We want a six-legged walking robot as this year's big project for our teaching workshop. It goes to open days and has to walk over dry grass and gravel with up to 10 kg of kit on its back. The load may cover the whole top, but it will sit near the middle. Just one, this year. Please plan for an hour of walking on a charge, on batteries of 12 V nominal at most, because students will wire it.

Standing, I'd like half a metre free under the belly, and it should step over hoses and sticks 20 mm thick. Parked, it has to slide under a bench, so no more than 1.3 m across and 500 mm high. Two of us have to carry it, so keep it under 40 kg without the load. People will stand close. Anyone beside it must be able to cut the power to the motors, and so must the operator from a few steps away. If a leg breaks at a show, a student should be able to take it off without opening up the body.

We're a small metalworking shop with plain machines, and most of the hands are learners. There is no money for moulds or special tooling for a single robot, and nobody here can set up long precision jobs. Aim for about €4,000 in materials and bought parts; our own hours don't count.

The designer's answer:

## What the legs must carry

I plan for 29 kg, but the sizes below add up to about 33 kg before cables: frame 8, batteries and electrics 4, six legs at 3.5. I therefore work all loads at 33 + 10 = 43 kg.

- **Walking, four feet down:** 43 × 9.81 / 4 = 105 N a foot.
- **Standing up, six feet down:** 70 N a foot, with the feet set far out.
- **First steps after that:** 105 N a foot, still far out. This is the worst case for the hips.

## Choices that the torque decides

Each leg has three axes: swing, lift and knee.

| Question | Taken | Rejected | Why it loses |
|---|---|---|---|
| Joint drive | Giant servos, driver and sensor inside | Gearmotors, encoders and drives | Eighteen sets to buy and wire, against the €4,000 |
| Lift servo | 39 N m stall | The 9.7 N m servo used elsewhere | Walking needs 11.4 N m |
| Gait | Two opposite legs step at a time | Three at a time | 141 N × 0.124 m − 1.6 = 16 N m, above the 13 N m rating |
| Swing axis | Held between two plates | Hung from one plate | The servo's shaft would take 105 N × 0.318 m = 33 N m of tilt |
| Thigh | Fork around the servos | One plate on the horn | 105 N × 0.076 m = 8 N m tilts each shaft |
| Supply | One pack for each voltage | One pack and a converter | Twelve small servos can draw 120 A |

## Leg lengths from belly height and bench

The lift axes lie 52 mm above the soles of the belly feet. Thigh 338 and shin 316 let them stand 638 above the ground, so 586 mm stays free.

Parked, the thighs point 54° up and the shins hang plumb. The knee is then 52 + 338 sin 54° = 325 mm up, and the foot clears the floor by 9 mm. The robot sits on six rubber feet.

## Torque, axis by axis

I take one third of stall as the continuous rating.

| Axis | Needed | Available |
|---|---|---|
| Lift, walking | 105 N × 0.124 m, less 1.6 for the leg's own weight = 11.4 N m | 13 rated; 12 at the pack's 11.1 V |
| Lift, first steps | 105 N × 0.250 m − 3 = 23 N m | 39 stall; 36 at 11.1 V |
| Knee, walking | 105 N × 0.024 m = 2.5 N m | 3.2 rated |
| Knee, rising | 70 N × 0.088 m = 6 N m | 9.7 stall |
| Swing | Vertical axis: no weight to lift on level ground, only scrub | 3.2 rated |

The rise and the first steps exceed the ratings for an estimated 6 s: 3.2 s for the rise and 2.4 s for four steps.

## One fork, used at every joint

The body's plates stand 114 apart, and so do the ends of each thigh: 68 for the servo's channel, 42 to the horn's face and 4 of clearance. The lift servo's channel is 69 wide and leaves 3. Opposite each horn a steel axle runs in a sealed 608 bearing. It floats endways, so only the servo locates the joint along its axis. At the swing axis, 33 N m over 107 mm loads the bearing with about 310 N.

The thigh is two cranked plates on a 50 mm square tube. The horn-side plate takes the whole lift torque, and its cranks slope at 41°. At stall the twist is 39 × sin 41° = 25.5 N m, and 3 × 25,500 / (50 × 4²) = 96 MPa. In 3 mm sheet it would be 170 MPa, beyond the shear yield of about 110. Hence 4 mm.

Two dowels line up each plate on the tube, one in a hole and one in a slot, so the drilled spacing need not be exact. The servo's screws are tightened last, once the axle has aligned it.

## Making one, with learners

Nothing needs its own mould or die. Flat cutting and folding replace milled housings, which also serves the price.

| Pieces | Material | Process | What it asks of the shape |
|---|---|---|---|
| Body plates | 6061-T6, 8 mm | Laser, drill, tap; bottom pocketed | Holes from one datum |
| Servo channels, thigh plates | 5052-H32, 3 and 4 mm | Laser, bend, drill; the thigh plates' dowel slots milled | Inside radius equal to thickness |
| Battery straps, service panel | 5052-H32, 2 mm | Laser, bend | Same |
| Stop bracket | 5052-H32, 4 mm | Laser, drill | Flat |
| Posts, shins | 6061-T6 | Turned | Round, threaded on the axis |
| Hip blocks, knee floors | 6061-T6 | Milled, drilled | Flat outline, few set-ups |
| Thigh tubes | 6063-T6 | Sawn, drilled | Stock section |
| Axles, bearing holders | 11SMnPb30 steel | Turned, drilled | Bearing seat and shoulder in one chucking |
| Bearing locators, loom clips | PETG | Printed | Flat base |
| Knee bumpers, battery pads | Rubber, foam | Cut from sheet | Constant thickness |
| Fuse and controller boards | FR4 | Etched, populated | One outline for all four |

Servos, horns, bearings, packs, relays, switches, connectors and screws are bought.

## Power, and wires across moving joints

A 22 Ah, 11.1 V pack feeds the lifts. A 15 Ah, 7.4 V pack feeds knees and swings. Their plugs differ, so neither pack can be plugged into the other's leads. I estimate 16.7 A and 10 A when walking; 80 % of each pack then lasts 22 × 0.8 / 16.7 = 1.05 h and 1.2 h.

Each servo has its own fuse. Its leads are held on both sides of every joint and hang in a loop between. Each leg ends in one latching 15-pole plug under the top plate.

## Cutting power to a standing robot

A red button faces outward on the body's side, 48 mm under the top face, where no load covers it. The operator carries a radio stop. Either one drops both relays, which cut the rails and short them, so that the motors brake.

The servos have no holding brakes, so the legs then fold. With people close by, up to 43 kg must not come down on a hand or foot: each lift and knee needs a brake that grips when the power goes. Its torque has to be worked out, and so does what it takes from the 10 kg, the hour, the 40 kg and the €4,000. A rubber wedge under each thigh meets the shin at 145° of knee bend, before the servo's end of travel at 150°.

## Assembly and taking off a leg

1. Build hips, thighs and knees on the bench, then join them into legs.
2. Wire the bottom plate on the bench, with the packs unplugged.
3. Lay the top plate on its back, and fit horns, sockets, loom, clips and boards.
4. Fit the legs one by one, then the stop bracket, the posts and the bottom plate.
5. Push in the six long axles from below. Connect the two halves through the top plate's window and the open sides, and plug in the packs last.

A leg comes off with both plates in place: plug, wire clip, axle, centre screw and four hexagon heads.

## Check against the brief

Not yet in the model that follows: the brakes, the two extra stop buttons, the stand for a dead leg, steps that the operator can shorten or lengthen, and stronger servos or load-evening feet for gravel. All five hold up its release.

| Target | Verdict |
|---|---|
| 10 kg load | To be tested: on level ground, with the load centred, the lifts need 11.4 N m of the 12 that I assume at 11.1 V, a thin margin that about 1.7 kg of cables and brakes would use up. Gravel shares the load unevenly: if two opposite feet carry it all, a lift needs 211 N × 0.124 m − 1.6 = 24.6 N m, about twice its rating, and a knee 211 N × 0.024 m = 5.1 N m, above its 3.2. Stronger lift and knee servos, or feet that even out the load, have to be worked out before release. The rise and the first steps exceed the ratings too |
| Dry grass and gravel | Not shown: the shins end in flat, anodised aluminium 25 mm across. How far they sink and slip under full load is to be tested; if too far, they need wider, rougher soles |
| One hour | To be tested; estimate 1.05 h before the brakes draw any current, a thin margin. For a full hour it leaves them 22 × 0.8 − 16.7 = 0.9 A from the 11.1 V pack; if they draw more, that pack must grow |
| 12 V nominal at most | Met: 11.1 and 7.4 V |
| 500 mm under the belly | Met: 586 mm |
| Step over 20 mm | Missed while all steps are equally long. The gait lifts each foot 25 mm straight up, carries it over and only then lowers it, because on an arc that reaches 25 mm only at mid-step a foot 25 mm across would catch a hose; this path is to be tested. Foot and hose take 25 + 20 = 45 of the 75 mm that a foot covers in steady walking: 50 past the body, which itself moves on 25. The three pairs land 25 mm apart along the way, less than those 45, so the operator must also be able to shorten or lengthen a step that would end on the hose. By how much has to be worked out: at the end of a step a leg already reaches √(124² + 638²) = 650 mm of its 654, and its lift needs 11.4 N m of 12 |
| Parked 1.3 m × 500 mm | Met: about 1.14 m, and about 390 mm with the wire loops |
| Under 40 kg | Met only without the brakes: about 33 kg plus cables, though over my 29 kg plan. Cables and twelve brakes together must stay under 7 kg, and beyond the 1.7 kg above the lifts need stronger servos to walk with the full load |
| Stop beside it and at a distance | Partly missed: the radio stop serves the operator, but the one button is on one side, so someone opposite must walk round. Two more buttons in series with it, spaced evenly round the body, would put one within everyone's reach. But at both places the wires to a fuse board run where the button's contacts would stand, and on one side a relay lies just below. Where buttons and wires can go has to be worked out, with the legs' plugs still in reach |
| Leg off with the body closed | Met, with the load off and the body raised on blocks, since the axle's screws are underneath |
| €4,000 | Not costed, so not shown; integrated servos and folded sheet serve it, but the whole parts list, brakes included, must be priced before anything is ordered |

Weak spots, the first three still open:

- Until the brakes are fitted, a stop from standing on a smooth floor may drive the knee gears backward with an estimated 17 N m, above their 9.7 N m stall. Sit the robot down before switching off, and check the knees after such a stop.
- The body's weight runs along the swing servos' shafts, whose thrust rating I don't know. The maker has to be asked for it; if it is below a foot's load, up to 211 N on gravel, each swing axis needs a thrust bearing.
- With a dead leg it stands still until someone sets a stand under it. The stand is still to be designed, and built apart from the robot. Its handle must end 1 m from the body's middle, and the knees come at most 265 + 68 + 338 = 671 mm out, so nobody leans in under the belly.
- It steps only 25 mm each way, and the body waits while feet rise and land, so it is slow.
- The servos aren't sealed at the joints: dry days only.

design.py (build123d, millimetres) builds the pieces and their assembly, and ends with product, the parts list, where each made piece names the folder of its shop programs. Its other words: bodies: what moves as one, the first standing still; joins: how the copies of a body hold; joints: a tree, each at 0 in the pose drawn; stops: copies that meet at the end of a range; cables: drawn only; order: each copy with the way it comes from, and how far; show: about six seconds of the product at work; carries: the load of its use; yearly: how many are made in a year; spec: the ratings, loads, sizes and flows of such a product; drives: what moves each axis; tools: tool points with their payload; balances: it walks, flies, swims or balances. Part 1 of 3:

FILE: design.py
"""Six-legged walking robot: 18 servo axes, aluminium plates, channels and tubes."""
from math import acos, atan2, cos, degrees, radians, sin, sqrt, tan
from types import SimpleNamespace

from build123d import *


# ---- Body
PLATE_R, PLATE_T, PLATE_CORNER = 300, 8, 5  # hexagon, to its corners
WINDOW_R, WINDOW_CORNER = 192, 4
GAP = 114  # between the plates, and inside each fork of a femur
HIP_R = 265  # circle of the swing axes
POST_R, POST_D = 215, 20  # one at the middle of each side
POST_THREAD = 16  # M6
BUMPER_R = 215  # six rubber feet under the belly: it sits on them, with the lift brackets 12 above the floor
BUMPER_D, BUMPER_TIP, BUMPER_H, BUMPER_SEAT, BUMPER_HOLE, BUMPER_RECESS, BUMPER_WASHER = 38, 32, 25, 7, 6.4, 13, (14.6, 1)
POCKET_OUT, POCKET_RIB, POCKET_CORNER, POCKET_DEPTH = 146, 10, 8, 4  # six pockets that lighten the bottom plate from below

# ---- Links and pose
FEMUR = 338
LIFT = 54  # femurs above level; the tibias are plumb
LEG_AT = [90, 30, -30, -90, -150, 150]
SWUNG = [0, -5, -16, 5, 14, 7]  # each leg, from radial
SWING_RANGE = (-35, 35)  # from radial; further on the lift bracket meets the bottom plate
LIFT_RANGE = (-90, 65)  # from level
BEND_RANGE = (-30, 150)  # from a straight leg: the servo's whole travel

# ---- Threads: pitch, clearance hole, countersink (ISO 10642), button head (ISO 7380) across and high, key
PITCH = {3: 0.5, 4: 0.7, 5: 0.8, 6: 1.0, 8: 1.25, 10: 1.5}
CLEAR = {3: 3.4, 4: 4.5, 5: 5.5, 6: 6.6, 8: 9, 10: 11}
CLOSE = {3: 3.2, 4: 4.2}  # for the horn screws, which carry the torque
SINK = {4: 9.0, 6: 13.5, 10: 22.4}
BUTTON = {3: (5.7, 1.65), 4: (7.6, 2.2), 5: (9.5, 2.75), 6: (10.5, 3.3)}
KEY = {3: 2, 4: 2.5, 5: 3, 6: 4, 10: 6}
DRILL_POINT = 118

# ---- Servos: the flange seats on z = 0, the shaft is the z axis, the case's long end points to -x
HORN_FACE = 42
MEDIUM = SimpleNamespace(length=76, width=44, below=48.8, ear=12, flange=3, screw=4, across=32, gears=18.5, crown=28, crown_w=34, crown_end=48,
                         boss=23, boss_top=30, shaft=8, teeth=15, shaft_top=39, centre_screw=4, ribs=[0],
                         horn=45, horn_t=3, hub=15, hub_foot=31, horn_screw=3, horn_holes=(30, 45))  # circle, and angle from the femur
LARGE = SimpleNamespace(length=100, width=55, below=57, ear=12.5, flange=4, screw=5, across=40, gears=18, crown=28, crown_w=46, crown_end=64,
                        boss=28, boss_top=31, shaft=12, teeth=18, shaft_top=40, centre_screw=8, ribs=[-5, 5],
                        horn=48, horn_t=4, hub=22, hub_foot=32, horn_screw=4, horn_holes=(36, 0))
for servo in (MEDIUM, LARGE):
    servo.near, servo.far = servo.width / 2, servo.width / 2 - servo.length  # the case's ends
    servo.holes = [(x, y) for x in (servo.near + servo.ear - 6, servo.far - servo.ear + 6) for y in (servo.across / 2, -servo.across / 2)]
CASE_CORNER, CASE_BEVEL, GLAND_L = 14, 19, 11
RIB_T, RIB_BLEND, COVER_ROUND = 2, 3, 1.5
CROWN_BLOCK, CASE_SCREW = 26, (4.2, 1.8, 2)  # the case screws' heads: across, high, key
LARGE_GLAND = (LARGE.far, 6, -47)  # the leads leave the motor end
HORN_OUTER_CIRCLE, HORN_INNER_CIRCLE = 38, 22  # plain holes of the medium horn: four, and two
SPLINE_DEPTH, SPLINE_LEAD, SHAFT_FOOT, SHAFT_THREAD = 0.5, 0.8, 20, 12
WASHER_D, WASHER_T, WASHER_HOLE = 23, 4, 8.4  # DIN 6340, under the large servo's centre screw

# ---- Channels, each in the frame of its servo, with the web at +y
SHEET = 3  # and bend radius
CHANNEL_W, CHANNEL_CORNER = 68, 3
WEB_Y, EDGE_Y = 28, -22  # medium servo: outside of the web, free edge
NOTCH_PLAY, NOTCH_PAST, NOTCH_R = 0.5, 1.5, 3  # the servo's notch runs on through the bend
LIFT_T, LIFT_WEB_Y, LIFT_EDGE_Y = 4, 33, -28  # large servo: sheet and bend radius, outside of the web, free edge
LIFT_W = CHANNEL_W - SHEET + LIFT_T  # the bearing lies as deep as in the other channels
LIFT_CORNER = 8  # at the top of the servo's leg
CHANNEL_END = MEDIUM.far - MEDIUM.ear
LIFT_STEP, LIFT_STEP_R = (-22, -41), 10  # the lift bracket's web slopes down between these z, level along the lift axis, and the wires pass over it
LIFT_CLIP, KNEE_CLIP = (17, 32), (11, 16)  # corners clipped to clear the femur's crank
LIFT_BACK = 35  # from the swing axis to the lift bracket
COXA = LIFT_BACK + LIFT_WEB_Y
INSIDE_Y, INSIDE_W = WEB_Y - SHEET, CHANNEL_W - 2 * SHEET
FOLD_PLAY = 1  # block and floor are screwed to the servo's leg and the web, and stay clear of the other leg

# ---- Hip block and knee floor
BLOCK_T, BLOCK_FOOT, BLOCK_CHAMFER = 12, SHEET - CHANNEL_W + FOLD_PLAY, 2.5
BLOCK_NOTCH, BLOCK_NOTCH_R = (10, -38), 6  # way for the swing servo's leads
BLOCK_FACE_HOLES = [(17.5, -58), (17.5, -23), (-14, -23), (0, -11)]  # y, z
BLOCK_SIDE_HOLES, BLOCK_CLIP_Z = [-33, -49], -31.5  # z of the screws through the web, and of the wire clip's screw
FLOOR_T, FLOOR_CLIP = 11, 10
FLOOR_WEB_HOLES = [9, -21]  # y
FLOOR_SCREW_Z = MEDIUM.holes[-1][0]
FLOOR_HOLES = [Plane((y, INSIDE_W / 2, x - CHANNEL_END), z_dir=(0, 1, 0)) for x, y in MEDIUM.holes[2:]]
FLOOR_HOLES += [Plane((INSIDE_Y, y, FLOOR_SCREW_Z - CHANNEL_END), z_dir=(1, 0, 0)) for y in FLOOR_WEB_HOLES]
M4_THREAD = 10.5

# ---- Tibia
TIBIA_L, TIBIA_D, TIBIA_TOP_D, TIBIA_TOP_L = 250, 25, 40, 60
TIBIA_ROOT_R, TIBIA_CHAMFER = 2, 1
TIBIA_X = EDGE_Y + TIBIA_TOP_D / 2  # flush with the housing's open side
SPIGOT_D, SPIGOT_L, SPIGOT_PLAY, RECESS, TIBIA_THREAD = 20, 2, 0.05, 2.5, 24
SHIN = TIBIA_L - CHANNEL_END

# ---- Femur
FEMUR_W, CRANK_FROM, CRANK_TO = 50, 57, 94
FEMUR_T = 4  # sheet and bend radius, for the lift torque that twists the cranks
TUBE, TUBE_WALL = 50, 2
TUBE_L = FEMUR - 2 * CRANK_TO
CRANK = (GAP - TUBE) / 2
CRANK_ANGLE = degrees(atan2(CRANK, CRANK_TO - CRANK_FROM))
SPACER_PITCH, SPACER_ACROSS = 65, 30  # M5
SPACER_HOLES = [(FEMUR / 2 + k * SPACER_PITCH, w * SPACER_ACROSS / 2) for k in (-1, 0, 1) for w in (1, -1)]
RIVET_HOLE, RIVET_SINK = 7, 8.2  # for flush M5 rivet nuts in the tube
RIVET_BODY, RIVET_NECK, RIVET_COLLAR, RIVET_L, RIVET_THREAD = 6.9, 5.6, (9.4, 1.2), 9.5, 5.5  # as set
DOWEL_D, DOWEL_L, DOWEL_OUT, DOWEL_DEPTH = 3, 6, 1.8, 2.5  # ISO 2338, pressed into the tube and blind in the plates: they line up the fork's eyes
DOWEL_HOLES = [(FEMUR / 2 + k * SPACER_PITCH, 0) for k in (-1, 1)]
DOWEL_SEAT, DOWEL_FLOAT = 3.05, 0.5  # a plate slips onto its dowels: a hole toward the hip, and toward the knee a slot with this much more room each way
HEAD_HOLE = 8  # passes the head of a medium horn's centre screw
BUFFER_BEND, BUFFER_FACE = 145, (103, 124)  # the tibia's head meets the knee bumper at this bend, between these distances from the knee
BUFFER_L, BUFFER_W, BUFFER_CORNER = 39, 20, 1  # glued face and corners

# ---- Pivot opposite each horn: z = 0 is a folded channel's outer face
PIVOT_GAP = GAP - CHANNEL_W - HORN_FACE
BEARING_BORE, BEARING_D, BEARING_W, BEARING_RING = 8, 22, 7, 12.5  # 608-2RS
HOLDER_D, HOLDER_T, HOLDER_CIRCLE = 40, 3, 33
HOLDER_SEAT, HOLDER_PLAY, HOLDER_LIP, HOLDER_LIP_D = 26, 0.2, 1, 19
BEARING_PRESS = 0.005  # the middle of K7: the ring is pushed in, and lip and locator hold it
BEARING_Z = SHEET + HOLDER_T - BEARING_W
LOCATOR_T, LOCATOR_NOTCH = 2, 6.5
AXLE_FLANGE, AXLE_FLANGE_T, AXLE_CIRCLE = 30, 4, 20
AXLE_FLOAT = 0.8  # from its shoulder to the bearing, so that only the servo locates the joint
AXLE_PILOT, PILOT_PLAY, JOURNAL_PLAY, LEAD_IN = 10, 0.05, 0.03, 0.5

# ---- Heights
DECK = BUMPER_H + PLATE_T
CEILING = DECK + GAP
TOP = CEILING + PLATE_T
LIFT_DROP = 103  # lift axes under the top face
AXIS_Z = TOP - LIFT_DROP
SWING_SEAT = LIFT_DROP - PLATE_T - HORN_FACE  # the swing servo's flange, above the lift axis
LIFT_WEB_HOLES = [(-SWING_SEAT - z, y - CHANNEL_W / 2) for y, z in BLOCK_FACE_HOLES]

# ---- Electrics; "out" is measured square to a side of the body, "along" counter-clockwise from its post
BLIND_THREAD = 4.8  # M3 in the top plate's underside
BOARD_L, BOARD_W, BOARD_T, BOARD_CORNER, BOARD_OUT = 144, 38, 1.6, 2, 185
BOARD_HOLE, BOARD_PITCH, STANDOFF_L = 3.2, (67, 30), 25
BOARD_SIDE = {"lift": 0, "signal": 300, "swing": 240, "knee": 180}  # a fuse board for each kind of joint, and the controller
OUTLETS = [-54, -37, -20, 20, 37, 54]  # one place a leg along each board
OUTLET_Y, OUTLET_H, OUTLET_PLUS = 10, 4, {"lift": -3.6, "swing": 2.5, "knee": 2.5}  # plus pole of an XT60 or XT30, from its middle
INLET_PITCH, INLET_PIN = {"lift": 10.9, "swing": 7.2, "knee": 7.2}, 4.5  # an upright XT90 or XT60 in the board's middle, plus outward
INLET_PLUG = {"lift": 32, "swing": 28, "knee": 28}  # its height with the plug in it
WATCH_X, GROUND_X = -67, 67  # plugs of the fuse watch and of the thin ground wires
SIGNAL_Y, SIGNAL_X = 13, {"swing": -5.65, "lift": 0, "knee": 5.65}  # a leg's three signal plugs
CONTROL_PLUGS = {"supply": (66, 0), "receiver": (-67, 0), "watch knee": (-8.5, -14), "watch swing": (9, -14), "watch lift": (18, -14),
                 "relay 7.4 V": (26.5, -14), "relay 12 V": (34, -14), "stop": (43, -14), "radio stop": (54, -14)}
STOP_POLES = 3  # pitch of the stop button's latching plug (Micro-Fit 3.0), the only one of its series, so that no other lead fits there
PACK_L, PACK_W, PACK_H = 160, {"12 V": 80, "7.4 V": 64}, {"12 V": 53, "7.4 V": 30}
PACK_SIDE, PACK_OUT, PACK_ALONG = {"12 V": 300, "7.4 V": 240}, 109, {"12 V": 40, "7.4 V": 45}
PACK_PLUG, PACK_PLUG_AT, PACK_POLES = (24, 26, 13), (-11, -14), 13  # from the pack's middle: along, inward
PAD_L, PAD_W, PAD_T, PAD_SQUEEZED = 150, 54, 3, 2
THIN = 2  # sheet and bend radius of straps and service panel
STRAP_W, STRAP_FOOT, STRAP_HOLE, STRAP_PLAY, STRAP_TAB = 30, 18, 12, 0.3, (20, 14)  # foot and its hole, from the pack's side
STRAP_SET = 26  # from the pack's end to the strap's edge, so that a driver reaches every screw through the window
RELAY_AT, FUSE_AT, RADIO_AT = (243, 20), (162, 28), (0, -158)  # x, y; the 7.4 V rail's relay and fuse block stand at -x
RELAY, RELAY_STUDS = (32, 72, 28), {"rail": -25, "brake": -3, "supply": 19}  # y of the common, the resting and the working contact
FUSE, FUSE_STUDS = (28, 56, 28), {"pack": -19, "supply": 11}
RADIO, EAR, FOOT_T = (44, 34, 20), 5, 3  # these three units have a screw ear at each end
STUD_H, STUD_SEAT, LUG_Z, LUG_L = 16, (12, 4), 6, 24  # M6 studs; a ring lug's lead lies this high, and straight for this length
BARRIER_T, BARRIER_H, COVER_T, COVER_WAY = 2, 17, 1.5, (9, 12)  # walls between the studs, and the cover with a way for each lead
COVER_BARB = (0.5, 4)  # the cover clips into the walls' edges: depth, and height of the catch
SMALL_SOCKET = (12, 6, 10)  # shrouded, for a relay's coil or behind a fuse block's small fuse
STOP_SIDE, STOP_ALONG, STOP_DROP = 120, 33, 48  # the stop button stands out between two legs, this far under the top face
STOP_W, STOP_T, STOP_PITCH, STOP_HOLE = 50, 4, 36, 22.3  # its bracket, with the hole for a 22 mm button (IEC 60947-5-1)
STOP_D, STOP_THREAD, STOP_DEEP, STOP_NUT_Z = 22, 13, 47, 2  # the button behind its panel
STOP_COLLAR, STOP_COLLAR_H, STOP_HEAD, STOP_HEAD_H, STOP_RISE = 29.5, 11, 40, 19, 39  # and in front of it
PANEL_SIDE, PANEL_AT, PANEL_W, PANEL_H, PANEL_FOOT, PANEL_HOLES = 60, (226, 36), 44, 56, 21, (16, 24)  # it hangs under the top plate
SWITCH_Z, SWITCH_D, SWITCH_BUSH, SWITCH_CASE, SWITCH_TABS = 44, 6, 9, (13.2, 12.2, 9.7), (4.7, 4.8, 4.2)  # tabs: pitches and length
CHARGE_Z, CHARGE_PITCH, CHARGE_D, CHARGE_FRONT, CHARGE_BACK, CHARGE_PINS = 26, 22, 12, 9.5, 10, {"12 V": 3, "7.4 V": 2}  # GX12
PANEL_PLAY, PANEL_NUT_T = 0.2, 2
CLIP_ALONG, CLIP_H, CLIP_W, CLIP_T = 52, 14, 7, 2  # two loom clips on each side
LOOM_IN, LOOM_BEND = -42, 80  # along a side: where a leg's wires join the loom, and where this turns to the next side
SOCKET_AT, SOCKET, SOCKET_BACK = (241, -11), (22.6, 22, 14), 8  # a leg's connector under the top plate, measured from its screws
SOCKET_PITCH, SOCKET_EAR, SOCKET_EAR_T = 30, 7, 2.4
POLE_PITCH, POLE_CELL, POLE_COLUMN = 4.2, (3.4, 2), {-1: 2, 0: 1, 1: -1}  # a row of five for each servo: plus, minus, three signal cores
PLUG_L, PLUG_NOSE, PLUG_WALL, PLUG_PLAY, PLUG_KEY, LATCH_W, LATCH_BARB = 13, 10, 1, 0.1, 2, 5, 0.6
PLUG_FACE = SOCKET[1] - SOCKET_BACK
ENTRY, ENTRY_DROP = (247, 63), 80  # where a leg's wires are clipped under the top plate, and where they hang down
P_CLIP_D, ENTRY_D = 8, 10  # bores of the clips for six wires at the hip, and for nine under the top plate
P_CLIP_W, P_CLIP_T, P_CLIP_SCREW, P_CLIP_END, P_CLIP_HOLE = 10, 1.2, 8, 13, 3.4  # screw and end, from the bore's side
P_CLIP_LEGS = 2 * P_CLIP_T
RECEIVER_AT, RECEIVER = (240, -58), (34, 22, 10)
LEVER_X, LEVER, SIGNAL_PLUG = 226, (24, 12, 10), (28, 4, 10)  # lever connector and three-pin plug on the spacer, near the knee
WIRE_Y = 12  # the knee's wires run off the spacer's middle
CORE, WIRE, BRANCH, MAIN = 1.6, 2.4, 5, 6.5  # diameters of control wires, servo wires, branch and braking leads, and main leads
TIE_W, TIE_T, TIE_HOLE, TIE_HEAD = 2.5, 1, 3.4, (4.6, 4.8, 3.6)  # each tie goes through two holes
CONNECTOR_TIE, WIRE_TIE, HIP_TIE = (220, LEVER[1] + SIGNAL_PLUG[1]), (112, 8), (-28, 8)  # x, and width inside
HIP_TIE_Y = -20  # on the lift bracket's pivot leg
TIE_HOLES = [(x, WIRE_Y + k * (width + TIE_T) / 2) for x, width in (CONNECTOR_TIE, WIRE_TIE) for k in (1, -1)]
HIP_TIE_HOLES = [(HIP_TIE[0] + k * (HIP_TIE[1] + TIE_T) / 2, HIP_TIE_Y) for k in (1, -1)]
LANE, CROSSING = 2.5, 11.5  # pitch of the wires in the loom, and depth at which they cross under it

# ---- Gait
STAND, STANCE = 638, 435  # lift axes above the feet, radius of the feet: the tibias stay nearly plumb
STRIDE, STEP_H, TURN = 25, 25, 5  # half a stride, step height, half a turn
RISE_R, RISE_TO, RISE_MOVES = 583, 570, 40  # it rises with its feet far out, so that knees and lifts share the work
DRAW_IN = [(RISE_TO, 520), (575, 520), (612, 470), (612, 470), (630, STANCE), (630, STANCE)]  # height and radius, step by step
PACE, FREE_PACE = 38, 80  # degrees a second at the fastest joint, under load and in the air

UP, DOWN = (Align.CENTER, Align.CENTER, Align.MIN), (Align.CENTER, Align.CENTER, Align.MAX)
FLIP, HUNG = Rot(180, 0, 0), Rot(0, 180, 0)


def ring(circle, start=0, count=4):
    """Points evenly round a pitch circle."""
    return [(circle / 2 * cos(radians(start + k * 360 / count)), circle / 2 * sin(radians(start + k * 360 / count))) for k in range(count)]


def side(angle, out=0, along=0, z=0):
    """A place at one side of the body: x points out, y along."""
    return Rot(0, 0, angle) * Pos(out, along, z)


def drilled_depth(m, thread):
    """The tap drill's full diameter runs two pitches past the thread."""
    return thread + 2 * PITCH[m]


def tapped(m, thread):
    """The room of a blind tapped hole that goes down from z = 0."""
    core, depth = (m - PITCH[m]) / 2, drilled_depth(m, thread)
    with BuildPart(mode=Mode.PRIVATE) as room:
        with BuildSketch(Plane.XZ):
            Polygon((0, 0), (0, -depth - core / tan(radians(DRILL_POINT / 2))), (core, -depth), (core, -thread), (m / 2, -thread), (m / 2, 0), align=None)
        revolve(axis=Axis.Z)
    return room.part


def side_holes(kind):
    """Where the electrics are screwed to the plates, in the body's x and y."""
    return [(at.position.X, at.position.Y) for at in SCREWED[kind]]


# ---- Places of the electrics
BOARD_AT = {kind: side(angle, BOARD_OUT, 0, CEILING - STANDOFF_L) * Location(Plane((0, 0, 0), (0, 1, 0), (0, 0, -1))) for kind, angle in BOARD_SIDE.items()}
BOARD_HOLES = [(x * BOARD_PITCH[0], y * BOARD_PITCH[1] / 2) for x in (1, 0, -1) for y in (1, -1)]
HAND = {"12 V": 1, "7.4 V": -1}  # right and left
PACK_AT = {rail: side(PACK_SIDE[rail], PACK_OUT, hand * PACK_ALONG[rail], DECK) * Rot(0, 0, 90 * hand) for rail, hand in HAND.items()}
STRAP_AT = {rail: [at * Rot(0, 0, turn) * Pos(PACK_L / 2, 0, 0) for turn in (0, 180)] for rail, at in PACK_AT.items()}
RELAYS, FUSES = ({rail: Pos(hand * x, y, DECK) for rail, hand in HAND.items()} for x, y in (RELAY_AT, FUSE_AT))
RADIO_STOP, PANEL = Pos(*RADIO_AT, DECK), side(PANEL_SIDE, *PANEL_AT, CEILING) * HUNG
STOP_BRACKET = side(STOP_SIDE, PLATE_R * cos(radians(30)), STOP_ALONG, TOP - STOP_DROP) * Plane.YZ.location
STOP, STOP_HOLES = STOP_BRACKET * Pos(0, 0, STOP_T), [(x * STOP_PITCH / 2, STOP_DROP - PLATE_T / 2) for x in (1, -1)]
PANEL_BACK = PANEL * Location(Plane((0, 0, 0), (0, -1, 0), (-1, 0, 0)))
SWITCH = PANEL_BACK * Pos(0, SWITCH_Z) * Rot(0, 0, 90)
CHARGE_AT = {rail: PANEL_BACK * Pos(hand * CHARGE_PITCH / 2, CHARGE_Z) for rail, hand in HAND.items()}
ENTRIES, SOCKETS = ([side(angle - 30, *at, CEILING) * HUNG for angle in LEG_AT] for at in (ENTRY, SOCKET_AT))
CLIPS = [side(angle - 30, BOARD_OUT, end * CLIP_ALONG, CEILING) * HUNG for angle in LEG_AT for end in (1, -1)]
SWING_HORNS = [side(angle, HIP_R, 0, CEILING - HORN_FACE) for angle in LEG_AT]
SCREWED = {
    "horn": [at * Pos(x, y, HORN_FACE) * FLIP for at in SWING_HORNS for x, y in ring(HORN_OUTER_CIRCLE, 45)],
    "board": [at * Pos(x, y, -STANDOFF_L) for at in BOARD_AT.values() for x, y in BOARD_HOLES],
    "entry": [at * Pos(ENTRY_D / 2 + P_CLIP_SCREW, 0, 0) for at in ENTRIES],
    "clip": [at * Pos(x * BOARD_PITCH[1] / 2, 0, 0) for at in CLIPS for x in (1, -1)],
    "socket": [at * Pos(x * SOCKET_PITCH / 2, 0, 0) for at in SOCKETS for x in (1, -1)],
    "panel": [PANEL * Pos(PANEL_HOLES[0], y * PANEL_HOLES[1] / 2, 0) for y in (1, -1)],
    "stop": [STOP_BRACKET * Pos(*hole) for hole in STOP_HOLES],
    "strap": [at * Pos(-STRAP_SET - STRAP_W / 2, y * (PACK_W[rail] / 2 + STRAP_HOLE), 0) for rail in HAND for at in STRAP_AT[rail] for y in (1, -1)],
    "unit": [at * Pos(0, y * (size[1] / 2 + EAR), 0) for size, places in ((RELAY, RELAYS.values()), (FUSE, FUSES.values()), (RADIO, [RADIO_STOP])) for at in places for y in (1, -1)],
    "axle": [at * Pos(x, y, 0) for at in SWING_HORNS for x, y in ring(AXLE_CIRCLE)],
}
TOP_TAPPED = [p for kind in ("horn", "board", "entry", "clip", "socket", "panel") for p in side_holes(kind)]  # M3, blind
BOTTOM_TAPPED = [p for kind in ("axle", "strap", "unit") for p in side_holes(kind)]  # M4
EDGE_TAPPED = [Pos(0, 0, -CEILING) * at for at in SCREWED["stop"]]  # M4, in the top plate's edge
POST_HOLES, HIP_HOLES, BUMPER_HOLES = ring(2 * POST_R, 0, 6), ring(2 * HIP_R, 30, 6), ring(2 * BUMPER_R, 30, 6)


# ---- Made pieces
def hexagon(radius, corner):
    with BuildSketch(mode=Mode.PRIVATE) as outline:
        RegularPolygon(radius, 6, rotation=30)
        fillet(outline.vertices(), corner)
    return outline.sketch


def make_top_plate():
    with BuildPart() as plate:
        extrude(hexagon(PLATE_R, PLATE_CORNER), PLATE_T)
        extrude(hexagon(WINDOW_R, WINDOW_CORNER), PLATE_T, mode=Mode.SUBTRACT)
        with Locations(Plane.XY.offset(PLATE_T)):
            with Locations(*HIP_HOLES):
                Hole(HEAD_HOLE / 2)
            with Locations(*POST_HOLES):
                CounterSinkHole(CLEAR[6] / 2, SINK[6] / 2, counter_sink_angle=90)
        blind, deep = tapped(3, BLIND_THREAD), tapped(4, M4_THREAD)
        with Locations(*[Pos(x, y, 0) * FLIP for x, y in TOP_TAPPED]):
            add(blind, mode=Mode.SUBTRACT)
        with Locations(*EDGE_TAPPED):
            add(deep, mode=Mode.SUBTRACT)
    return plate.part


def pocket_outline():
    """It leaves a rib along each diagonal, and the whole rim."""
    half = (POCKET_OUT - POCKET_RIB) * tan(radians(30))
    with BuildSketch(mode=Mode.PRIVATE) as outline:
        Polygon((POCKET_RIB, 0), (POCKET_OUT, -half), (POCKET_OUT, half), align=None)
        fillet(outline.vertices(), POCKET_CORNER)
    return outline.sketch


def make_bottom_plate():
    pocket = pocket_outline()
    with BuildPart() as plate:
        extrude(hexagon(PLATE_R, PLATE_CORNER), PLATE_T)
        with BuildSketch(), PolarLocations(0, 6):
            add(pocket)
        extrude(amount=POCKET_DEPTH, mode=Mode.SUBTRACT)
        with Locations(*HIP_HOLES):
            Hole(AXLE_PILOT / 2)
        with Locations(*BOTTOM_TAPPED):
            Hole(4 / 2)
        with Locations(*BUMPER_HOLES):
            Hole(6 / 2)
        with Locations(*[Pos(x, y, 0) * FLIP for x, y in POST_HOLES]):
            CounterSinkHole(CLEAR[6] / 2, SINK[6] / 2, counter_sink_angle=90)
    return plate.part


def make_post():
    with BuildPart() as post:
        Cylinder(POST_D / 2, GAP, align=UP)
        chamfer(post.edges().filter_by(GeomType.CIRCLE), LEAD_IN)
        blind = tapped(6, POST_THREAD)
        with Locations(Pos(0, 0, GAP), FLIP):
            add(blind, mode=Mode.SUBTRACT)
    return post.part


def holder_seat():
    with BuildSketch(mode=Mode.PRIVATE) as holes:
        Circle(HOLDER_SEAT / 2)
        with Locations(*ring(HOLDER_CIRCLE, 45)):
            Circle(3 / 2)
    return holes.sketch


def channel(servo, t, width, web, edge, threaded):
    """A folded U with a servo's notch and screw holes in one leg, and the bearing holder's seat in the other."""
    x0, x1 = servo.far - servo.ear, servo.near + servo.ear
    with BuildPart(mode=Mode.PRIVATE) as bent:
        with BuildSketch(Plane.YZ.offset(x0)) as section:
            with Locations((edge, -width / 2)):
                Rectangle(web - edge, width, align=(Align.MIN, Align.CENTER))
                fillet(section.vertices().group_by(Axis.X)[-1], 2 * t)
                RectangleRounded(2 * (web - edge - t), width - 2 * t, t, mode=Mode.SUBTRACT)
        extrude(amount=x1 - x0)
        corners = bent.edges().filter_by(Axis.Z).group_by(Axis.Y)[0].group_by(Axis.X)
        fillet(corners[1], CHANNEL_CORNER)
        fillet(corners[0], CHANNEL_CORNER if servo is MEDIUM else LIFT_CORNER)
        with BuildSketch(Plane.XZ):
            with Locations(((servo.near + servo.far) / 2, 0)):
                RectangleRounded(servo.length + 2 * NOTCH_PLAY, 2 * (2 * t + NOTCH_PAST), NOTCH_R)
        extrude(amount=2 * web, both=True, mode=Mode.SUBTRACT)
        with BuildSketch():
            for hole in servo.holes:
                with Locations(hole):
                    Circle((servo.screw if hole in threaded else CLEAR[servo.screw]) / 2)
        extrude(amount=-t, mode=Mode.SUBTRACT)
        extrude(Pos(0, 0, -width) * holder_seat(), t, mode=Mode.SUBTRACT)
    return bent.part


def clipped_corner(edge, clip, width):
    """The corner that is cut off a channel's pivot leg."""
    with BuildSketch(Plane.XY.offset(-width), mode=Mode.PRIVATE) as corner:
        Polygon((CHANNEL_END, edge), (CHANNEL_END + clip[0], edge), (CHANNEL_END, edge + clip[1]), align=None)
    return corner.sketch


def make_swing_bracket():
    body = channel(MEDIUM, SHEET, CHANNEL_W, WEB_Y, EDGE_Y, MEDIUM.holes[2:])
    with BuildPart() as bracket:
        add(body)
        with Locations(*[Plane((LIFT_BACK - BLOCK_T / 2, WEB_Y, z), z_dir=(0, 1, 0)) for z in BLOCK_SIDE_HOLES]):
            CounterSinkHole(CLEAR[4] / 2, SINK[4] / 2, SHEET, 90)
    return bracket.part


def make_lift_bracket():
    body, x0 = channel(LARGE, LIFT_T, LIFT_W, LIFT_WEB_Y, LIFT_EDGE_Y, LARGE.holes), LARGE.far - LARGE.ear
    with BuildPart() as bracket:
        add(body)
        with BuildSketch(Plane.XZ) as step:
            Polygon((x0, LIFT_STEP[0]), (x0, -LIFT_W), (CHANNEL_END, -LIFT_W), (CHANNEL_END, LIFT_STEP[1]), align=None)
            fillet(step.vertices().sort_by_distance((CHANNEL_END, LIFT_STEP[1], 0))[0], LIFT_STEP_R)
        extrude(amount=LIFT_WEB_Y, both=True, mode=Mode.SUBTRACT)
        extrude(clipped_corner(LIFT_EDGE_Y, LIFT_CLIP, LIFT_W), LIFT_T, mode=Mode.SUBTRACT)
        with Locations(*[Pos(x, y, -LIFT_W) for x, y in HIP_TIE_HOLES]):
            Cylinder(TIE_HOLE / 2, LIFT_T, align=UP, mode=Mode.SUBTRACT)
        with Locations(*[Plane((x, LIFT_WEB_Y - LIFT_T, z), z_dir=(0, -1, 0)) for x, z in LIFT_WEB_HOLES]):
            CounterSinkHole(CLEAR[4] / 2, SINK[4] / 2, LIFT_T, 90)
    return bracket.part


def make_knee_housing():
    body = channel(MEDIUM, SHEET, CHANNEL_W, WEB_Y, EDGE_Y, MEDIUM.holes[:2])
    with BuildPart() as housing:
        add(body)
        extrude(clipped_corner(EDGE_Y, KNEE_CLIP, CHANNEL_W), SHEET, mode=Mode.SUBTRACT)
        with Locations(*[Plane((FLOOR_SCREW_Z, WEB_Y, y - CHANNEL_W / 2), z_dir=(0, 1, 0)) for y in FLOOR_WEB_HOLES]):
            CounterSinkHole(CLEAR[4] / 2, SINK[4] / 2, SHEET, 90)
    return housing.part


def hip_block_outline():
    """Seen along the leg: y and z of the swing servo's frame."""
    (ny, nz), c = BLOCK_NOTCH, BLOCK_CHAMFER
    with BuildSketch(mode=Mode.PRIVATE) as outline:
        Polygon((EDGE_Y, -SHEET), (EDGE_Y, nz), (ny, nz), (ny, BLOCK_FOOT), (INSIDE_Y - c, BLOCK_FOOT), (INSIDE_Y, BLOCK_FOOT + c), (INSIDE_Y, -SHEET - c), (INSIDE_Y - c, -SHEET), align=None)
        fillet(outline.vertices().sort_by_distance((ny, nz, 0))[0], BLOCK_NOTCH_R)
    return outline.sketch


def make_hip_block():
    """Joins the two hip channels at right angles."""
    blind, short = tapped(4, M4_THREAD), tapped(3, BLIND_THREAD)
    with BuildPart() as block:
        extrude(Plane.YZ.offset(LIFT_BACK - BLOCK_T) * hip_block_outline(), BLOCK_T)
        with Locations(*[Plane((LIFT_BACK, y, z), z_dir=(1, 0, 0)) for y, z in BLOCK_FACE_HOLES]):
            Hole(4 / 2)
        with Locations(*[Pos(x, y, -SHEET) for x, y in MEDIUM.holes[:2]], *[Plane((LIFT_BACK - BLOCK_T / 2, INSIDE_Y, z), z_dir=(0, 1, 0)).location for z in BLOCK_SIDE_HOLES]):
            add(blind, mode=Mode.SUBTRACT)
        with Locations(Plane((LIFT_BACK - BLOCK_T / 2, EDGE_Y, BLOCK_CLIP_Z), z_dir=(0, -1, 0))):
            add(short, mode=Mode.SUBTRACT)
    return block.part


def knee_floor_outline():
    w, free, c = INSIDE_W / 2, FOLD_PLAY - INSIDE_W / 2, BLOCK_CHAMFER
    with BuildSketch(mode=Mode.PRIVATE) as outline:
        Polygon((EDGE_Y, w), (EDGE_Y, FLOOR_CLIP - w), (EDGE_Y + FLOOR_CLIP, free), (INSIDE_Y - c, free), (INSIDE_Y, free + c), (INSIDE_Y, w - c), (INSIDE_Y - c, w), align=None)
    return outline.sketch


def make_knee_floor():
    """Its underside is z = 0, and the knee's axis lies over x = 0."""
    blind = tapped(4, M4_THREAD)
    with BuildPart() as floor:
        extrude(knee_floor_outline(), FLOOR_T)
        with Locations((TIBIA_X, 0, FLOOR_T)):
            CounterSinkHole(CLEAR[10] / 2, SINK[10] / 2, counter_sink_angle=90)
        with Locations((TIBIA_X, 0, 0)):
            Cylinder(SPIGOT_D / 2, RECESS, align=UP, mode=Mode.SUBTRACT)
            Cone(SPIGOT_D / 2 + LEAD_IN, SPIGOT_D / 2, LEAD_IN, align=UP, mode=Mode.SUBTRACT)
        with Locations(*FLOOR_HOLES):
            add(blind, mode=Mode.SUBTRACT)
    return floor.part


def make_tibia():
    """The shoulder that bears on the knee floor is z = 0."""
    r, big, spigot, c = TIBIA_D / 2, TIBIA_TOP_D / 2, (SPIGOT_D - SPIGOT_PLAY) / 2, TIBIA_CHAMFER
    blind = tapped(10, TIBIA_THREAD)
    with BuildPart() as tibia:
        with BuildSketch(Plane.XZ) as half:
            Polygon((0, SPIGOT_L), (0, -TIBIA_L), (r - c, -TIBIA_L), (r, c - TIBIA_L), (r, -TIBIA_TOP_L), (big - c, -TIBIA_TOP_L), (big, c - TIBIA_TOP_L),
                    (big, -LEAD_IN), (big - LEAD_IN, 0), (spigot, 0), (spigot, SPIGOT_L - LEAD_IN), (spigot - LEAD_IN, SPIGOT_L), align=None)
            fillet(half.vertices().sort_by_distance((r, -TIBIA_TOP_L, 0))[0], TIBIA_ROOT_R)
        revolve(axis=Axis.Z)
        with Locations((0, 0, SPIGOT_L)):
            add(blind, mode=Mode.SUBTRACT)
    return tibia.part


def femur_plate():
    """Four bends step both ends out; x runs from the lift axis to the knee, and the spacer lies under z = 0."""
    shift, end = FEMUR_T * tan(radians(CRANK_ANGLE / 2)), FEMUR_W / 2
    inner = [(-end, CRANK), (CRANK_FROM, CRANK), (CRANK_TO, 0), (FEMUR - CRANK_TO, 0), (FEMUR - CRANK_FROM, CRANK), (FEMUR + end, CRANK)]
    outer = [(x + way * shift, z + FEMUR_T) for (x, z), way in zip(inner, (0, 1, 1, -1, -1, 0))]
    with BuildPart(mode=Mode.PRIVATE) as plate:
        with BuildSketch(Plane.XZ) as section:
            Polygon(*inner, *outer[::-1], align=None)
            for corners, radius in (((inner[1], inner[4], outer[2], outer[3]), FEMUR_T), ((outer[1], outer[4], inner[2], inner[3]), 2 * FEMUR_T)):
                fillet([section.vertices().sort_by_distance((*p, 0))[0] for p in corners], radius)
        extrude(amount=end, both=True)
        with BuildSketch():
            with Locations((FEMUR / 2, 0)):
                SlotCenterToCenter(FEMUR, FEMUR_W)
        extrude(amount=CRANK + FEMUR_T, mode=Mode.INTERSECT)
        with Locations(*SPACER_HOLES):
            Hole(CLEAR[5] / 2)
        with Locations(DOWEL_HOLES[0]):
            Cylinder(DOWEL_SEAT / 2, DOWEL_DEPTH, align=UP, mode=Mode.SUBTRACT)
            with Locations((0, 0, DOWEL_DEPTH)):
                Cone(DOWEL_SEAT / 2, 0, DOWEL_SEAT / 2 / tan(radians(DRILL_POINT / 2)), align=UP, mode=Mode.SUBTRACT)
        with BuildSketch(), Locations(DOWEL_HOLES[1]):
            SlotCenterToCenter(2 * DOWEL_FLOAT, DOWEL_SEAT)
        extrude(amount=DOWEL_DEPTH, mode=Mode.SUBTRACT)
    return plate.part


def make_horn_plate():
    blank = femur_plate()
    with BuildPart() as plate:
        add(blank)
        with BuildSketch(Plane.XY.offset(CRANK)):
            Circle(CLEAR[LARGE.centre_screw] / 2)
            with Locations(*ring(*LARGE.horn_holes)):
                Circle(CLOSE[LARGE.horn_screw] / 2)
            with Locations((FEMUR, 0)):
                Circle(HEAD_HOLE / 2)
                with Locations(*ring(*MEDIUM.horn_holes)):
                    Circle(CLOSE[MEDIUM.horn_screw] / 2)
        extrude(amount=FEMUR_T, mode=Mode.SUBTRACT)
    return plate.part


def make_pivot_plate():
    blank = femur_plate()
    with BuildPart() as plate:
        add(blank)
        with BuildSketch(Plane.XY.offset(CRANK)):
            with Locations((0, 0), (FEMUR, 0)):
                Circle(AXLE_PILOT / 2)
                with Locations(*ring(AXLE_CIRCLE)):
                    Circle(4 / 2)
        extrude(amount=FEMUR_T, mode=Mode.SUBTRACT)
    return plate.part


def make_femur_spacer():
    with BuildPart() as tube:
        with BuildSketch(Plane.YZ.offset(CRANK_TO)):
            Rectangle(TUBE, TUBE)
            Rectangle(TUBE - 2 * TUBE_WALL, TUBE - 2 * TUBE_WALL, mode=Mode.SUBTRACT)
        extrude(amount=TUBE_L)
        with Locations(Plane.XZ.offset(TUBE / 2), Plane((0, TUBE / 2, 0), (1, 0, 0), (0, 1, 0))):
            with Locations(*SPACER_HOLES):
                CounterSinkHole(RIVET_HOLE / 2, RIVET_SINK / 2, TUBE_WALL, 90)
            with Locations(*DOWEL_HOLES):
                Cylinder(DOWEL_D / 2, TUBE_WALL, align=DOWN, mode=Mode.SUBTRACT)
        with BuildSketch():
            with Locations(*TIE_HOLES):
                Circle(TIE_HOLE / 2)
        extrude(amount=TUBE, mode=Mode.SUBTRACT)
    return tube.part


def knee_bumper_outline():
    """The knee's axis is the origin, and the spacer's underside lies on top."""
    inside, r = radians(180 - BUFFER_BEND), TIBIA_TOP_D / 2 - TIBIA_X
    near, far = [(-s * cos(inside) - r * sin(inside), r * cos(inside) - s * sin(inside)) for s in BUFFER_FACE]
    with BuildSketch(mode=Mode.PRIVATE) as outline:
        Polygon((near[0] - BUFFER_L, -TUBE / 2), far, near, (near[0], -TUBE / 2), align=None)
        fillet(outline.vertices().sort_by(Axis.Y)[:2], BUFFER_CORNER)
    return outline.sketch


def make_knee_bumper():
    """A wedge of rubber, 70 Shore A, that stops the folding leg short of the knee servo's end of travel."""
    with BuildPart() as bumper:
        extrude(knee_bumper_outline(), BUFFER_W)
    return bumper.part


def holder_profile():
    """Radius and height, round the section."""
    lip, bore, seat, rim, c = HOLDER_LIP_D / 2, (BEARING_D - BEARING_PRESS) / 2, (HOLDER_SEAT - HOLDER_PLAY) / 2, HOLDER_D / 2, LEAD_IN
    foot, top = BEARING_Z - HOLDER_LIP, SHEET + HOLDER_T
    return [(lip, foot), (seat - c, foot), (seat, foot + c), (seat, SHEET), (rim, SHEET), (rim, top - c), (rim - c, top), (bore + c, top), (bore, top - c), (bore, BEARING_Z), (lip, BEARING_Z)]


def make_bearing_holder():
    with BuildPart() as holder:
        with BuildSketch(Plane.XZ):
            Polygon(*holder_profile(), align=None)
        revolve(axis=Axis.Z)
        with Locations(*ring(HOLDER_CIRCLE, 45)):
            Hole(CLEAR[3] / 2)
    return holder.part


def make_locator():
    """Keeps the bearing's outer ring in its holder; it leaves two of the holder's screws to bear on steel."""
    with BuildPart() as locator:
        with BuildSketch():
            Circle(HOLDER_D / 2)
            with PolarLocations(HOLDER_D / 2, 2, 135):
                SlotCenterToCenter(HOLDER_D - HOLDER_CIRCLE, LOCATOR_NOTCH, mode=Mode.SUBTRACT)
            Circle(HOLDER_LIP_D / 2, mode=Mode.SUBTRACT)
            with Locations(*ring(HOLDER_CIRCLE, 45, 2)):
                Circle(CLEAR[3] / 2, mode=Mode.SUBTRACT)
        extrude(amount=LOCATOR_T)
    return locator.part


def axle_profile(plate):
    """From the journal's tip to the flange's back; the flange bears on z = 0."""
    shoulder, c = plate + PIVOT_GAP + BEARING_Z - AXLE_FLOAT, LEAD_IN
    tip, journal, pilot, rim = shoulder + BEARING_W + 2 * AXLE_FLOAT + c, (BEARING_BORE - JOURNAL_PLAY) / 2, (AXLE_PILOT - PILOT_PLAY) / 2, AXLE_FLANGE / 2
    return [(0, tip), (journal - c, tip), (journal, tip - c), (journal, shoulder), (pilot - 0.3, shoulder), (pilot, shoulder - 0.3), (pilot, 0), (rim, 0), (rim, c - AXLE_FLANGE_T), (rim - c, -AXLE_FLANGE_T), (0, -AXLE_FLANGE_T)]


def axle(plate):
    with BuildPart() as pin:
        with BuildSketch(Plane.XZ):
            Polygon(*axle_profile(plate)[::-1], align=None)
        revolve(axis=Axis.Z)
        with Locations(*ring(AXLE_CIRCLE)):
            Hole(CLEAR[4] / 2)
    return pin.part


def make_femur_axle():
    return axle(FEMUR_T)


def make_hip_axle():
    return axle(PLATE_T)


def strap_sizes(rail):
    """Half the width inside, the height inside, and the foot's hole and end."""
    half = PACK_W[rail] / 2
    return half + STRAP_PLAY, PAD_SQUEEZED + PACK_H[rail], half + STRAP_HOLE, half + STRAP_FOOT


def battery_strap(rail):
    """A hat with a tab over the pack's end, which is x = 0."""
    (y, h, hole, span), t = strap_sizes(rail), THIN
    with BuildPart() as strap:
        with BuildSketch(Plane.YZ.offset(-STRAP_SET - STRAP_W)) as hat:
            Polygon((0, h), (y, h), (y, 0), (span, 0), (span, t), (y + t, t), (y + t, h + t), (0, h + t), align=None)
            for corners, radius in ((((y, h), (y + t, t)), t), (((y, 0), (y + t, h + t)), 2 * t)):
                fillet([hat.vertices().sort_by_distance((*p, 0))[0] for p in corners], radius)
            mirror(about=Plane.YZ)
        extrude(amount=STRAP_W)
        with BuildSketch(Plane.XZ) as tab:
            Polygon((-STRAP_SET, h), (0, h), (0, h - STRAP_TAB[1]), (t, h - STRAP_TAB[1]), (t, h + t), (-STRAP_SET, h + t), align=None)
            for corner, radius in (((0, h), t), ((t, h + t), 2 * t)):
                fillet(tab.vertices().sort_by_distance((*corner, 0))[0], radius)
        extrude(amount=STRAP_TAB[0] / 2, both=True)
        with Locations((-STRAP_SET - STRAP_W / 2, 0)), GridLocations(0, 2 * hole, 1, 2):
            Hole(CLEAR[4] / 2)
    return strap.part


def make_battery_strap():
    return battery_strap("7.4 V")


def make_tall_battery_strap():
    return battery_strap("12 V")


def pad_outline():
    with BuildSketch(mode=Mode.PRIVATE) as outline:
        RectangleRounded(PAD_L, PAD_W, 5)
    return outline.sketch


def make_battery_pad():
    """Foam that presses the pack up against its straps."""
    with BuildPart() as pad:
        extrude(pad_outline(), PAD_T)
    return pad.part

def stop_bracket_outline():
    with BuildSketch(mode=Mode.PRIVATE) as outline:
        with Locations((0, STOP_DROP)):
            RectangleRounded(STOP_W, STOP_DROP + STOP_W / 2, CHANNEL_CORNER, align=(Align.CENTER, Align.MAX))
        Circle(STOP_HOLE / 2, mode=Mode.SUBTRACT)
    return outline.sketch


def make_stop_bracket():
    """Hangs on the top plate's edge, flush with the top face, so that no load covers the button."""
    with BuildPart() as bracket:
        extrude(stop_bracket_outline(), STOP_T)
        with Locations(*STOP_HOLES):
            Hole(CLOSE[4] / 2)
    return bracket.part


def make_service_panel():
    """Carries the main switch and both charge sockets; its back is x = 0."""
    with BuildPart() as panel:
        with BuildSketch(Plane.XZ) as section:
            Polygon((-THIN, 0), (PANEL_FOOT, 0), (PANEL_FOOT, THIN), (0, THIN), (0, PANEL_H), (-THIN, PANEL_H), align=None)
            for corner, radius in (((0, THIN), THIN), ((-THIN, 0), 2 * THIN)):
                fillet(section.vertices().sort_by_distance((*corner, 0))[0], radius)
        extrude(amount=PANEL_W / 2, both=True)
        fillet(panel.edges().filter_by(Axis.X).group_by(Axis.Z)[-1] + panel.edges().filter_by(Axis.Z).group_by(Axis.X)[-1], CHANNEL_CORNER)
        with Locations(Plane.YZ * Pos(0, SWITCH_Z)):
            Hole((SWITCH_D + PANEL_PLAY) / 2)
        with Locations(Plane.YZ * Pos(0, CHARGE_Z)), GridLocations(CHARGE_PITCH, 0, 2, 1):
            Hole((CHARGE_D + PANEL_PLAY) / 2)
        with Locations((PANEL_HOLES[0], 0)), GridLocations(0, PANEL_HOLES[1], 1, 2):
            Hole(CLEAR[3] / 2)
    return panel.part


def make_loom_clip():
    """A bridge that is screwed over the laid loom, and keeps it clear of the boards' solder side."""
    span = BOARD_PITCH[1]
    with BuildPart() as clip:
        Box(span + CLIP_W, CLIP_W, CLIP_H + CLIP_T, align=UP)
        Box(span - CLIP_W, CLIP_W, CLIP_H, align=UP, mode=Mode.SUBTRACT)
        chamfer(clip.edges().filter_by(Axis.Y).group_by(Axis.Z)[-1], 1)
        with GridLocations(span, 0, 2, 1):
            Hole(CLEAR[3] / 2)
    return clip.part


def board_outline():
    with BuildSketch(mode=Mode.PRIVATE) as outline:
        RectangleRounded(BOARD_L, BOARD_W, BOARD_CORNER)
        with Locations(*BOARD_HOLES):
            Circle(BOARD_HOLE / 2, mode=Mode.SUBTRACT)
    return outline.sketch


def fuse_board(kind):
    """One keyed inlet, and a blade fuse and a socket for each of six servos."""
    with BuildPart() as board:
        extrude(board_outline(), BOARD_T)
        with GridLocations(0, INLET_PITCH[kind], 1, 2):
            Hole(INLET_PIN / 2)
    return board.part


def make_fuse_board():
    """For the knee or the swing servos, with XT30 sockets."""
    return fuse_board("knee")


def make_lift_fuse_board():
    """With XT60 sockets, which no 7.4 V plug fits."""
    return fuse_board("lift")


def make_controller_board():
    """Microcontroller, two pulse generators, 5 V regulator and the relays' driver."""
    with BuildPart() as board:
        extrude(board_outline(), BOARD_T)
    return board.part


# ---- Bought pieces
def bevel_plane(servo):
    """The face under the shaft where the medium servo's leads come out."""
    return Plane((servo.near - CASE_BEVEL / 2, 0, CASE_BEVEL / 2 - servo.below), (0, 1, 0), (1, 0, -1))


def make_servo_case(servo):
    with BuildPart() as case:
        with BuildSketch():
            with Locations(((servo.near + servo.far) / 2, 0)):
                RectangleRounded(servo.length, servo.width, CASE_CORNER)
        extrude(amount=-servo.below)
        chamfer(case.edges().group_by(Axis.Z)[0], 2)
        if servo is MEDIUM:
            split(bisect_by=bevel_plane(servo), keep=Keep.BOTTOM)
    return case.part


def flange_ribs(servo):
    """They slope from the gear housing down to the flange's ends, and are blended into the housing."""
    middle, half, foot = (servo.near + servo.far) / 2, servo.length / 2, servo.ear - 1
    with BuildPart(mode=Mode.PRIVATE) as ribs:
        with BuildSketch() as plan:
            with Locations((middle, 0)):
                Rectangle(servo.length, servo.width - 2 * CASE_CORNER - 2)
                with Locations(*[(0, y) for y in servo.ribs]):
                    Rectangle(servo.length + 2 * foot, RIB_T)
            fillet([v for v in plan.vertices() if abs(v.X - middle) < half + 1 and abs(v.Y) < max(servo.ribs) + RIB_T], RIB_BLEND)
        extrude(amount=servo.gears)
        with BuildSketch(Plane.XZ):
            with Locations((middle, servo.flange)):
                Trapezoid(servo.length + 2 * foot, servo.gears - COVER_ROUND - servo.flange, degrees(atan2(servo.gears - COVER_ROUND - servo.flange, foot + 1)), align=(Align.CENTER, Align.MIN))
        extrude(amount=servo.width, both=True, mode=Mode.INTERSECT)
    return ribs.part


def make_servo_cover(servo):
    """Flange, gear housing, crown and the collar round the shaft."""
    middle, r, ribs = (servo.near + servo.far) / 2, servo.crown_w / 2, flange_ribs(servo)
    with BuildPart() as cover:
        with BuildSketch():
            with Locations((middle, 0)):
                RectangleRounded(servo.length + 2 * servo.ear, servo.width, 4)
            with Locations(*servo.holes):
                Circle(CLEAR[servo.screw] / 2, mode=Mode.SUBTRACT)
        extrude(amount=servo.flange)
        with BuildSketch():
            with Locations((middle, 0)):
                RectangleRounded(servo.length, servo.width - 2, CASE_CORNER)
        extrude(amount=servo.gears)
        fillet(cover.edges().group_by(Axis.Z)[-1], COVER_ROUND)
        with BuildSketch(Plane.XY.offset(servo.flange)):
            with Locations(((r - servo.crown_end) / 2, 0)):
                SlotCenterToCenter(servo.crown_end - r, servo.crown_w)
                if servo is MEDIUM:
                    RectangleRounded(CROWN_BLOCK, servo.width - 2, 2)
        extrude(amount=servo.crown - servo.flange)
        fillet(cover.edges().group_by(Axis.Z)[-1], COVER_ROUND)
        Cylinder(servo.boss / 2, servo.boss_top, align=UP)
        add(ribs)
        with BuildSketch(Plane.XY.offset(servo.flange)):  # heads of the four case screws
            with Locations((middle, 0)), GridLocations(servo.length - 4, servo.width - 6, 2, 2):
                Circle(CASE_SCREW[0] / 2)
                RegularPolygon(CASE_SCREW[2] / 2, 6, major_radius=False, mode=Mode.SUBTRACT)
        extrude(amount=CASE_SCREW[1])
        with Locations((0, 0, SHAFT_FOOT)):
            Cylinder(servo.shaft / 2 + 0.05, servo.boss_top, align=UP, mode=Mode.SUBTRACT)
    return cover.part


def spline(servo, play=0.0):
    with BuildSketch(mode=Mode.PRIVATE) as teeth:
        tips, roots = ring(servo.shaft + play, 0, servo.teeth), ring(servo.shaft - 2 * SPLINE_DEPTH + play, 180 / servo.teeth, servo.teeth)
        Polygon(*[p for pair in zip(tips, roots) for p in pair], align=None)
    return teeth.sketch


def make_servo_output(servo):
    with BuildPart() as shaft:
        with Locations((0, 0, SHAFT_FOOT + 0.05)):
            Cylinder(servo.shaft / 2, servo.hub_foot - SHAFT_FOOT - 0.05, align=UP)
        extrude(Pos(0, 0, servo.hub_foot) * spline(servo), servo.shaft_top - servo.hub_foot)
        with BuildSketch(Plane.XZ):  # lead-in
            with Locations((servo.shaft / 2, servo.shaft_top)):
                RegularPolygon(SPLINE_LEAD, 4)
        revolve(axis=Axis.Z, mode=Mode.SUBTRACT)
        with Locations((0, 0, servo.shaft_top)):
            Cylinder(servo.centre_screw / 2, SHAFT_THREAD, align=DOWN, mode=Mode.SUBTRACT)
    return shaft.part


def make_horn(servo):
    with BuildPart() as horn:
        with Locations((0, 0, HORN_FACE)):
            Cylinder(servo.horn / 2, servo.horn_t, align=DOWN)
            Cylinder(servo.hub / 2, HORN_FACE - servo.hub_foot, align=DOWN)
        extrude(spline(servo, 0.02), servo.shaft_top, mode=Mode.SUBTRACT)
        with Locations((0, 0, servo.hub_foot)):  # lead-in
            Cone(servo.shaft / 2 + SPLINE_LEAD, servo.shaft / 2 - SPLINE_LEAD, 2 * SPLINE_LEAD, align=UP, mode=Mode.SUBTRACT)
        Hole(CLEAR[servo.centre_screw] / 2)
        with Locations(*ring(*servo.horn_holes)):
            Hole(servo.horn_screw / 2)
        if servo is MEDIUM:
            with Locations(*ring(HORN_OUTER_CIRCLE, 45), *ring(HORN_INNER_CIRCLE, 45, 2)):
                Hole(CLOSE[3] / 2)
    return horn.part


def make_gland():
    with BuildPart() as gland:
        with BuildSketch():
            RegularPolygon(7.5, 6)
        extrude(amount=GLAND_L - 5)
        Cylinder(5.5, GLAND_L, align=UP)
        chamfer(gland.edges().group_by(Axis.Z)[-1], 1)
        Hole(3.5)
    return gland.part


def make_grommet():
    with BuildPart() as grommet:
        Cylinder(5.5, 2, align=UP)
        Hole(3.5)
    return grommet.part


def make_bearing_outer():
    with BuildPart() as outer:
        Cylinder(BEARING_D / 2, BEARING_W, align=UP)
        chamfer(outer.edges().filter_by(GeomType.CIRCLE), 0.3)
        Hole(BEARING_RING / 2 + 0.1)
    return outer.part


def make_bearing_inner():
    with BuildPart() as inner:
        Cylinder(BEARING_RING / 2, BEARING_W, align=UP)
        Hole(BEARING_BORE / 2)
    return inner.part


def hexagon_socket(m, z):
    with BuildSketch(Plane.XY.offset(z), mode=Mode.PRIVATE) as socket:
        RegularPolygon(KEY[m] / 2, 6, major_radius=False)
    return socket.sketch


def make_button_screw(m, length):
    r, k, c = BUTTON[m][0] / 2, BUTTON[m][1], 0.1 * m
    with BuildPart() as screw:
        with BuildSketch(Plane.XZ):
            with BuildLine():
                Polyline((0.42 * r, k), (0, k), (0, -length), (m / 2 - c, -length), (m / 2, c - length), (m / 2, 0), (r, 0), (r, 0.15 * k))
                ThreePointArc((r, 0.15 * k), (0.75 * r, 0.67 * k), (0.42 * r, k))
            make_face()
        revolve(axis=Axis.Z)
        extrude(hexagon_socket(m, k), -0.6 * k, mode=Mode.SUBTRACT)
    return screw.part


def make_countersunk_screw(m, length):
    r, c = 1.12 * m, 0.1 * m
    with BuildPart() as screw:
        with BuildSketch(Plane.XZ):
            Polygon((0, 0), (0, -length), (m / 2 - c, -length), (m / 2, c - length), (m / 2, m / 2 - r), (r, 0), align=None)
        revolve(axis=Axis.Z)
        extrude(hexagon_socket(m, 0), -0.44 * m, mode=Mode.SUBTRACT)
    return screw.part


def make_hexagon_screw(m, length):
    flats, head = {3: (5.5, 2), 8: (13, 5.3)}[m]
    with BuildPart() as screw:
        with BuildSketch():
            RegularPolygon(flats / 2, 6, major_radius=False)
        extrude(amount=head)
        Cone(flats / 2 + head, flats / 2 - 0.1, head + 0.1, align=UP, mode=Mode.INTERSECT)
        Cylinder(m / 2, length, align=DOWN)
        chamfer(screw.edges().group_by(Axis.Z)[0], 0.075 * m)
    return screw.part


def make_rivet_nut():
    """As set: its head lies flush, and its neck is folded to a collar behind the tube's wall."""
    body, head, collar, fold = RIVET_BODY / 2, RIVET_SINK / 2, RIVET_COLLAR[0] / 2, TUBE_WALL + RIVET_COLLAR[1]
    with BuildPart() as nut:
        with BuildSketch(Plane.XZ):
            Polygon((0, 0), (0, -RIVET_L), (body, -RIVET_L), (body, -fold), (collar, -fold), (collar, -TUBE_WALL), (RIVET_HOLE / 2, -TUBE_WALL), (RIVET_HOLE / 2, RIVET_HOLE / 2 - head), (head, 0), align=None)
        revolve(axis=Axis.Z)
        Hole(5 / 2)
        Hole(RIVET_NECK / 2, RIVET_L - RIVET_THREAD)
    return nut.part


def make_dowel():
    with BuildPart() as dowel:
        Cylinder(DOWEL_D / 2, DOWEL_L, align=UP)
        chamfer(dowel.edges().filter_by(GeomType.CIRCLE), 0.3)
    return dowel.part


def make_panel_nut(m, flats):
    with BuildPart() as nut:
        with BuildSketch():
            RegularPolygon(flats / 2, 6, major_radius=False)
        extrude(amount=PANEL_NUT_T)
        Hole(m / 2)
    return nut.part


def make_washer():
    with BuildPart() as washer:
        Cylinder(WASHER_D / 2, WASHER_T, align=UP)
        fillet(washer.edges().group_by(Axis.Z)[-1], WASHER_T / 2)
        Hole(WASHER_HOLE / 2)
    return washer.part


def make_bumper_washer():
    with BuildPart() as washer:
        with Locations((0, 0, -BUMPER_SEAT)):
            Cylinder(BUMPER_WASHER[0] / 2, BUMPER_WASHER[1], align=UP)
            Hole(BUMPER_HOLE / 2)
    return washer.part


def make_bumper():
    with BuildPart() as foot:
        Cone(BUMPER_TIP / 2, BUMPER_D / 2, BUMPER_H, align=DOWN)
        fillet(foot.edges().group_by(Axis.Z)[0], 2.3)
        Hole(BUMPER_HOLE / 2)
        with Locations((0, 0, -BUMPER_SEAT)):
            Cylinder(BUMPER_RECESS / 2, BUMPER_H, align=DOWN, mode=Mode.SUBTRACT)
            Cylinder(BUMPER_WASHER[0] / 2, BUMPER_WASHER[1], align=UP, mode=Mode.SUBTRACT)
    return foot.part


def make_standoff():
    with BuildPart() as standoff:
        with BuildSketch():
            RegularPolygon(2.75, 6, major_radius=False)
        extrude(amount=STANDOFF_L)
        Cylinder(1.5, 4, align=DOWN)
        with Locations((0, 0, STANDOFF_L)):
            Cylinder(1.5, 6, align=DOWN, mode=Mode.SUBTRACT)
    return standoff.part


def make_pack(rail):
    """Its socket lies on top; the two packs' sockets take different plugs."""
    with BuildPart() as pack:
        Box(PACK_L, PACK_W[rail], PACK_H[rail], align=UP)
        fillet(pack.edges(), 3)
        with Locations((PACK_PLUG_AT[0], HAND[rail] * PACK_PLUG_AT[1], PACK_H[rail])):
            Box(*PACK_PLUG, align=UP)
        (chamfer if rail == "12 V" else fillet)(pack.edges().filter_by(Axis.X).group_by(Axis.Z)[-1], 4)
    return pack.part


def footed_case(size):
    """A moulded case with a screw ear at each end."""
    pitch = size[1] + 2 * EAR
    with BuildPart(mode=Mode.PRIVATE) as case:
        with BuildSketch():
            SlotCenterToCenter(pitch, 2 * EAR, rotation=90)
        extrude(amount=FOOT_T)
        with BuildSketch():
            RectangleRounded(*size[:2], 2)
        extrude(amount=size[2])
        with GridLocations(0, pitch, 1, 2):
            Hole(CLEAR[4] / 2)
    return case.part


def small_socket_at(size):
    return Pos(0, (size[1] - SMALL_SOCKET[1]) / 2, size[2])


def barriers_at(size, studs):
    ys = sorted(studs.values())
    return [(0, (a + b) / 2, size[2]) for a, b in zip(ys, ys[1:])]


def make_stud_unit(size, studs):
    """A relay or a fuse block: each M6 stud stands in a bay of its own, and the thin wires plug into a shrouded socket."""
    case, inside = footed_case(size), size[0] - 2 * COVER_T
    with BuildPart() as unit:
        add(case)
        with Locations(*[(0, y, size[2]) for y in studs.values()]):
            Cylinder(STUD_SEAT[0] / 2, STUD_SEAT[1], align=UP)
            Cylinder(3, STUD_H, align=UP)
        with Locations(*barriers_at(size, studs)):
            Box(inside, BARRIER_T, BARRIER_H, align=UP)
            with GridLocations(inside, 0, 2, 1):
                Box(2 * COVER_BARB[0], BARRIER_T, COVER_BARB[1], align=UP, mode=Mode.SUBTRACT)
        with Locations(small_socket_at(size)):
            Box(*SMALL_SOCKET, align=UP)
            Box(SMALL_SOCKET[0] - 2, SMALL_SOCKET[1] - 2, SMALL_SOCKET[2], align=UP, mode=Mode.SUBTRACT)
    return unit.part
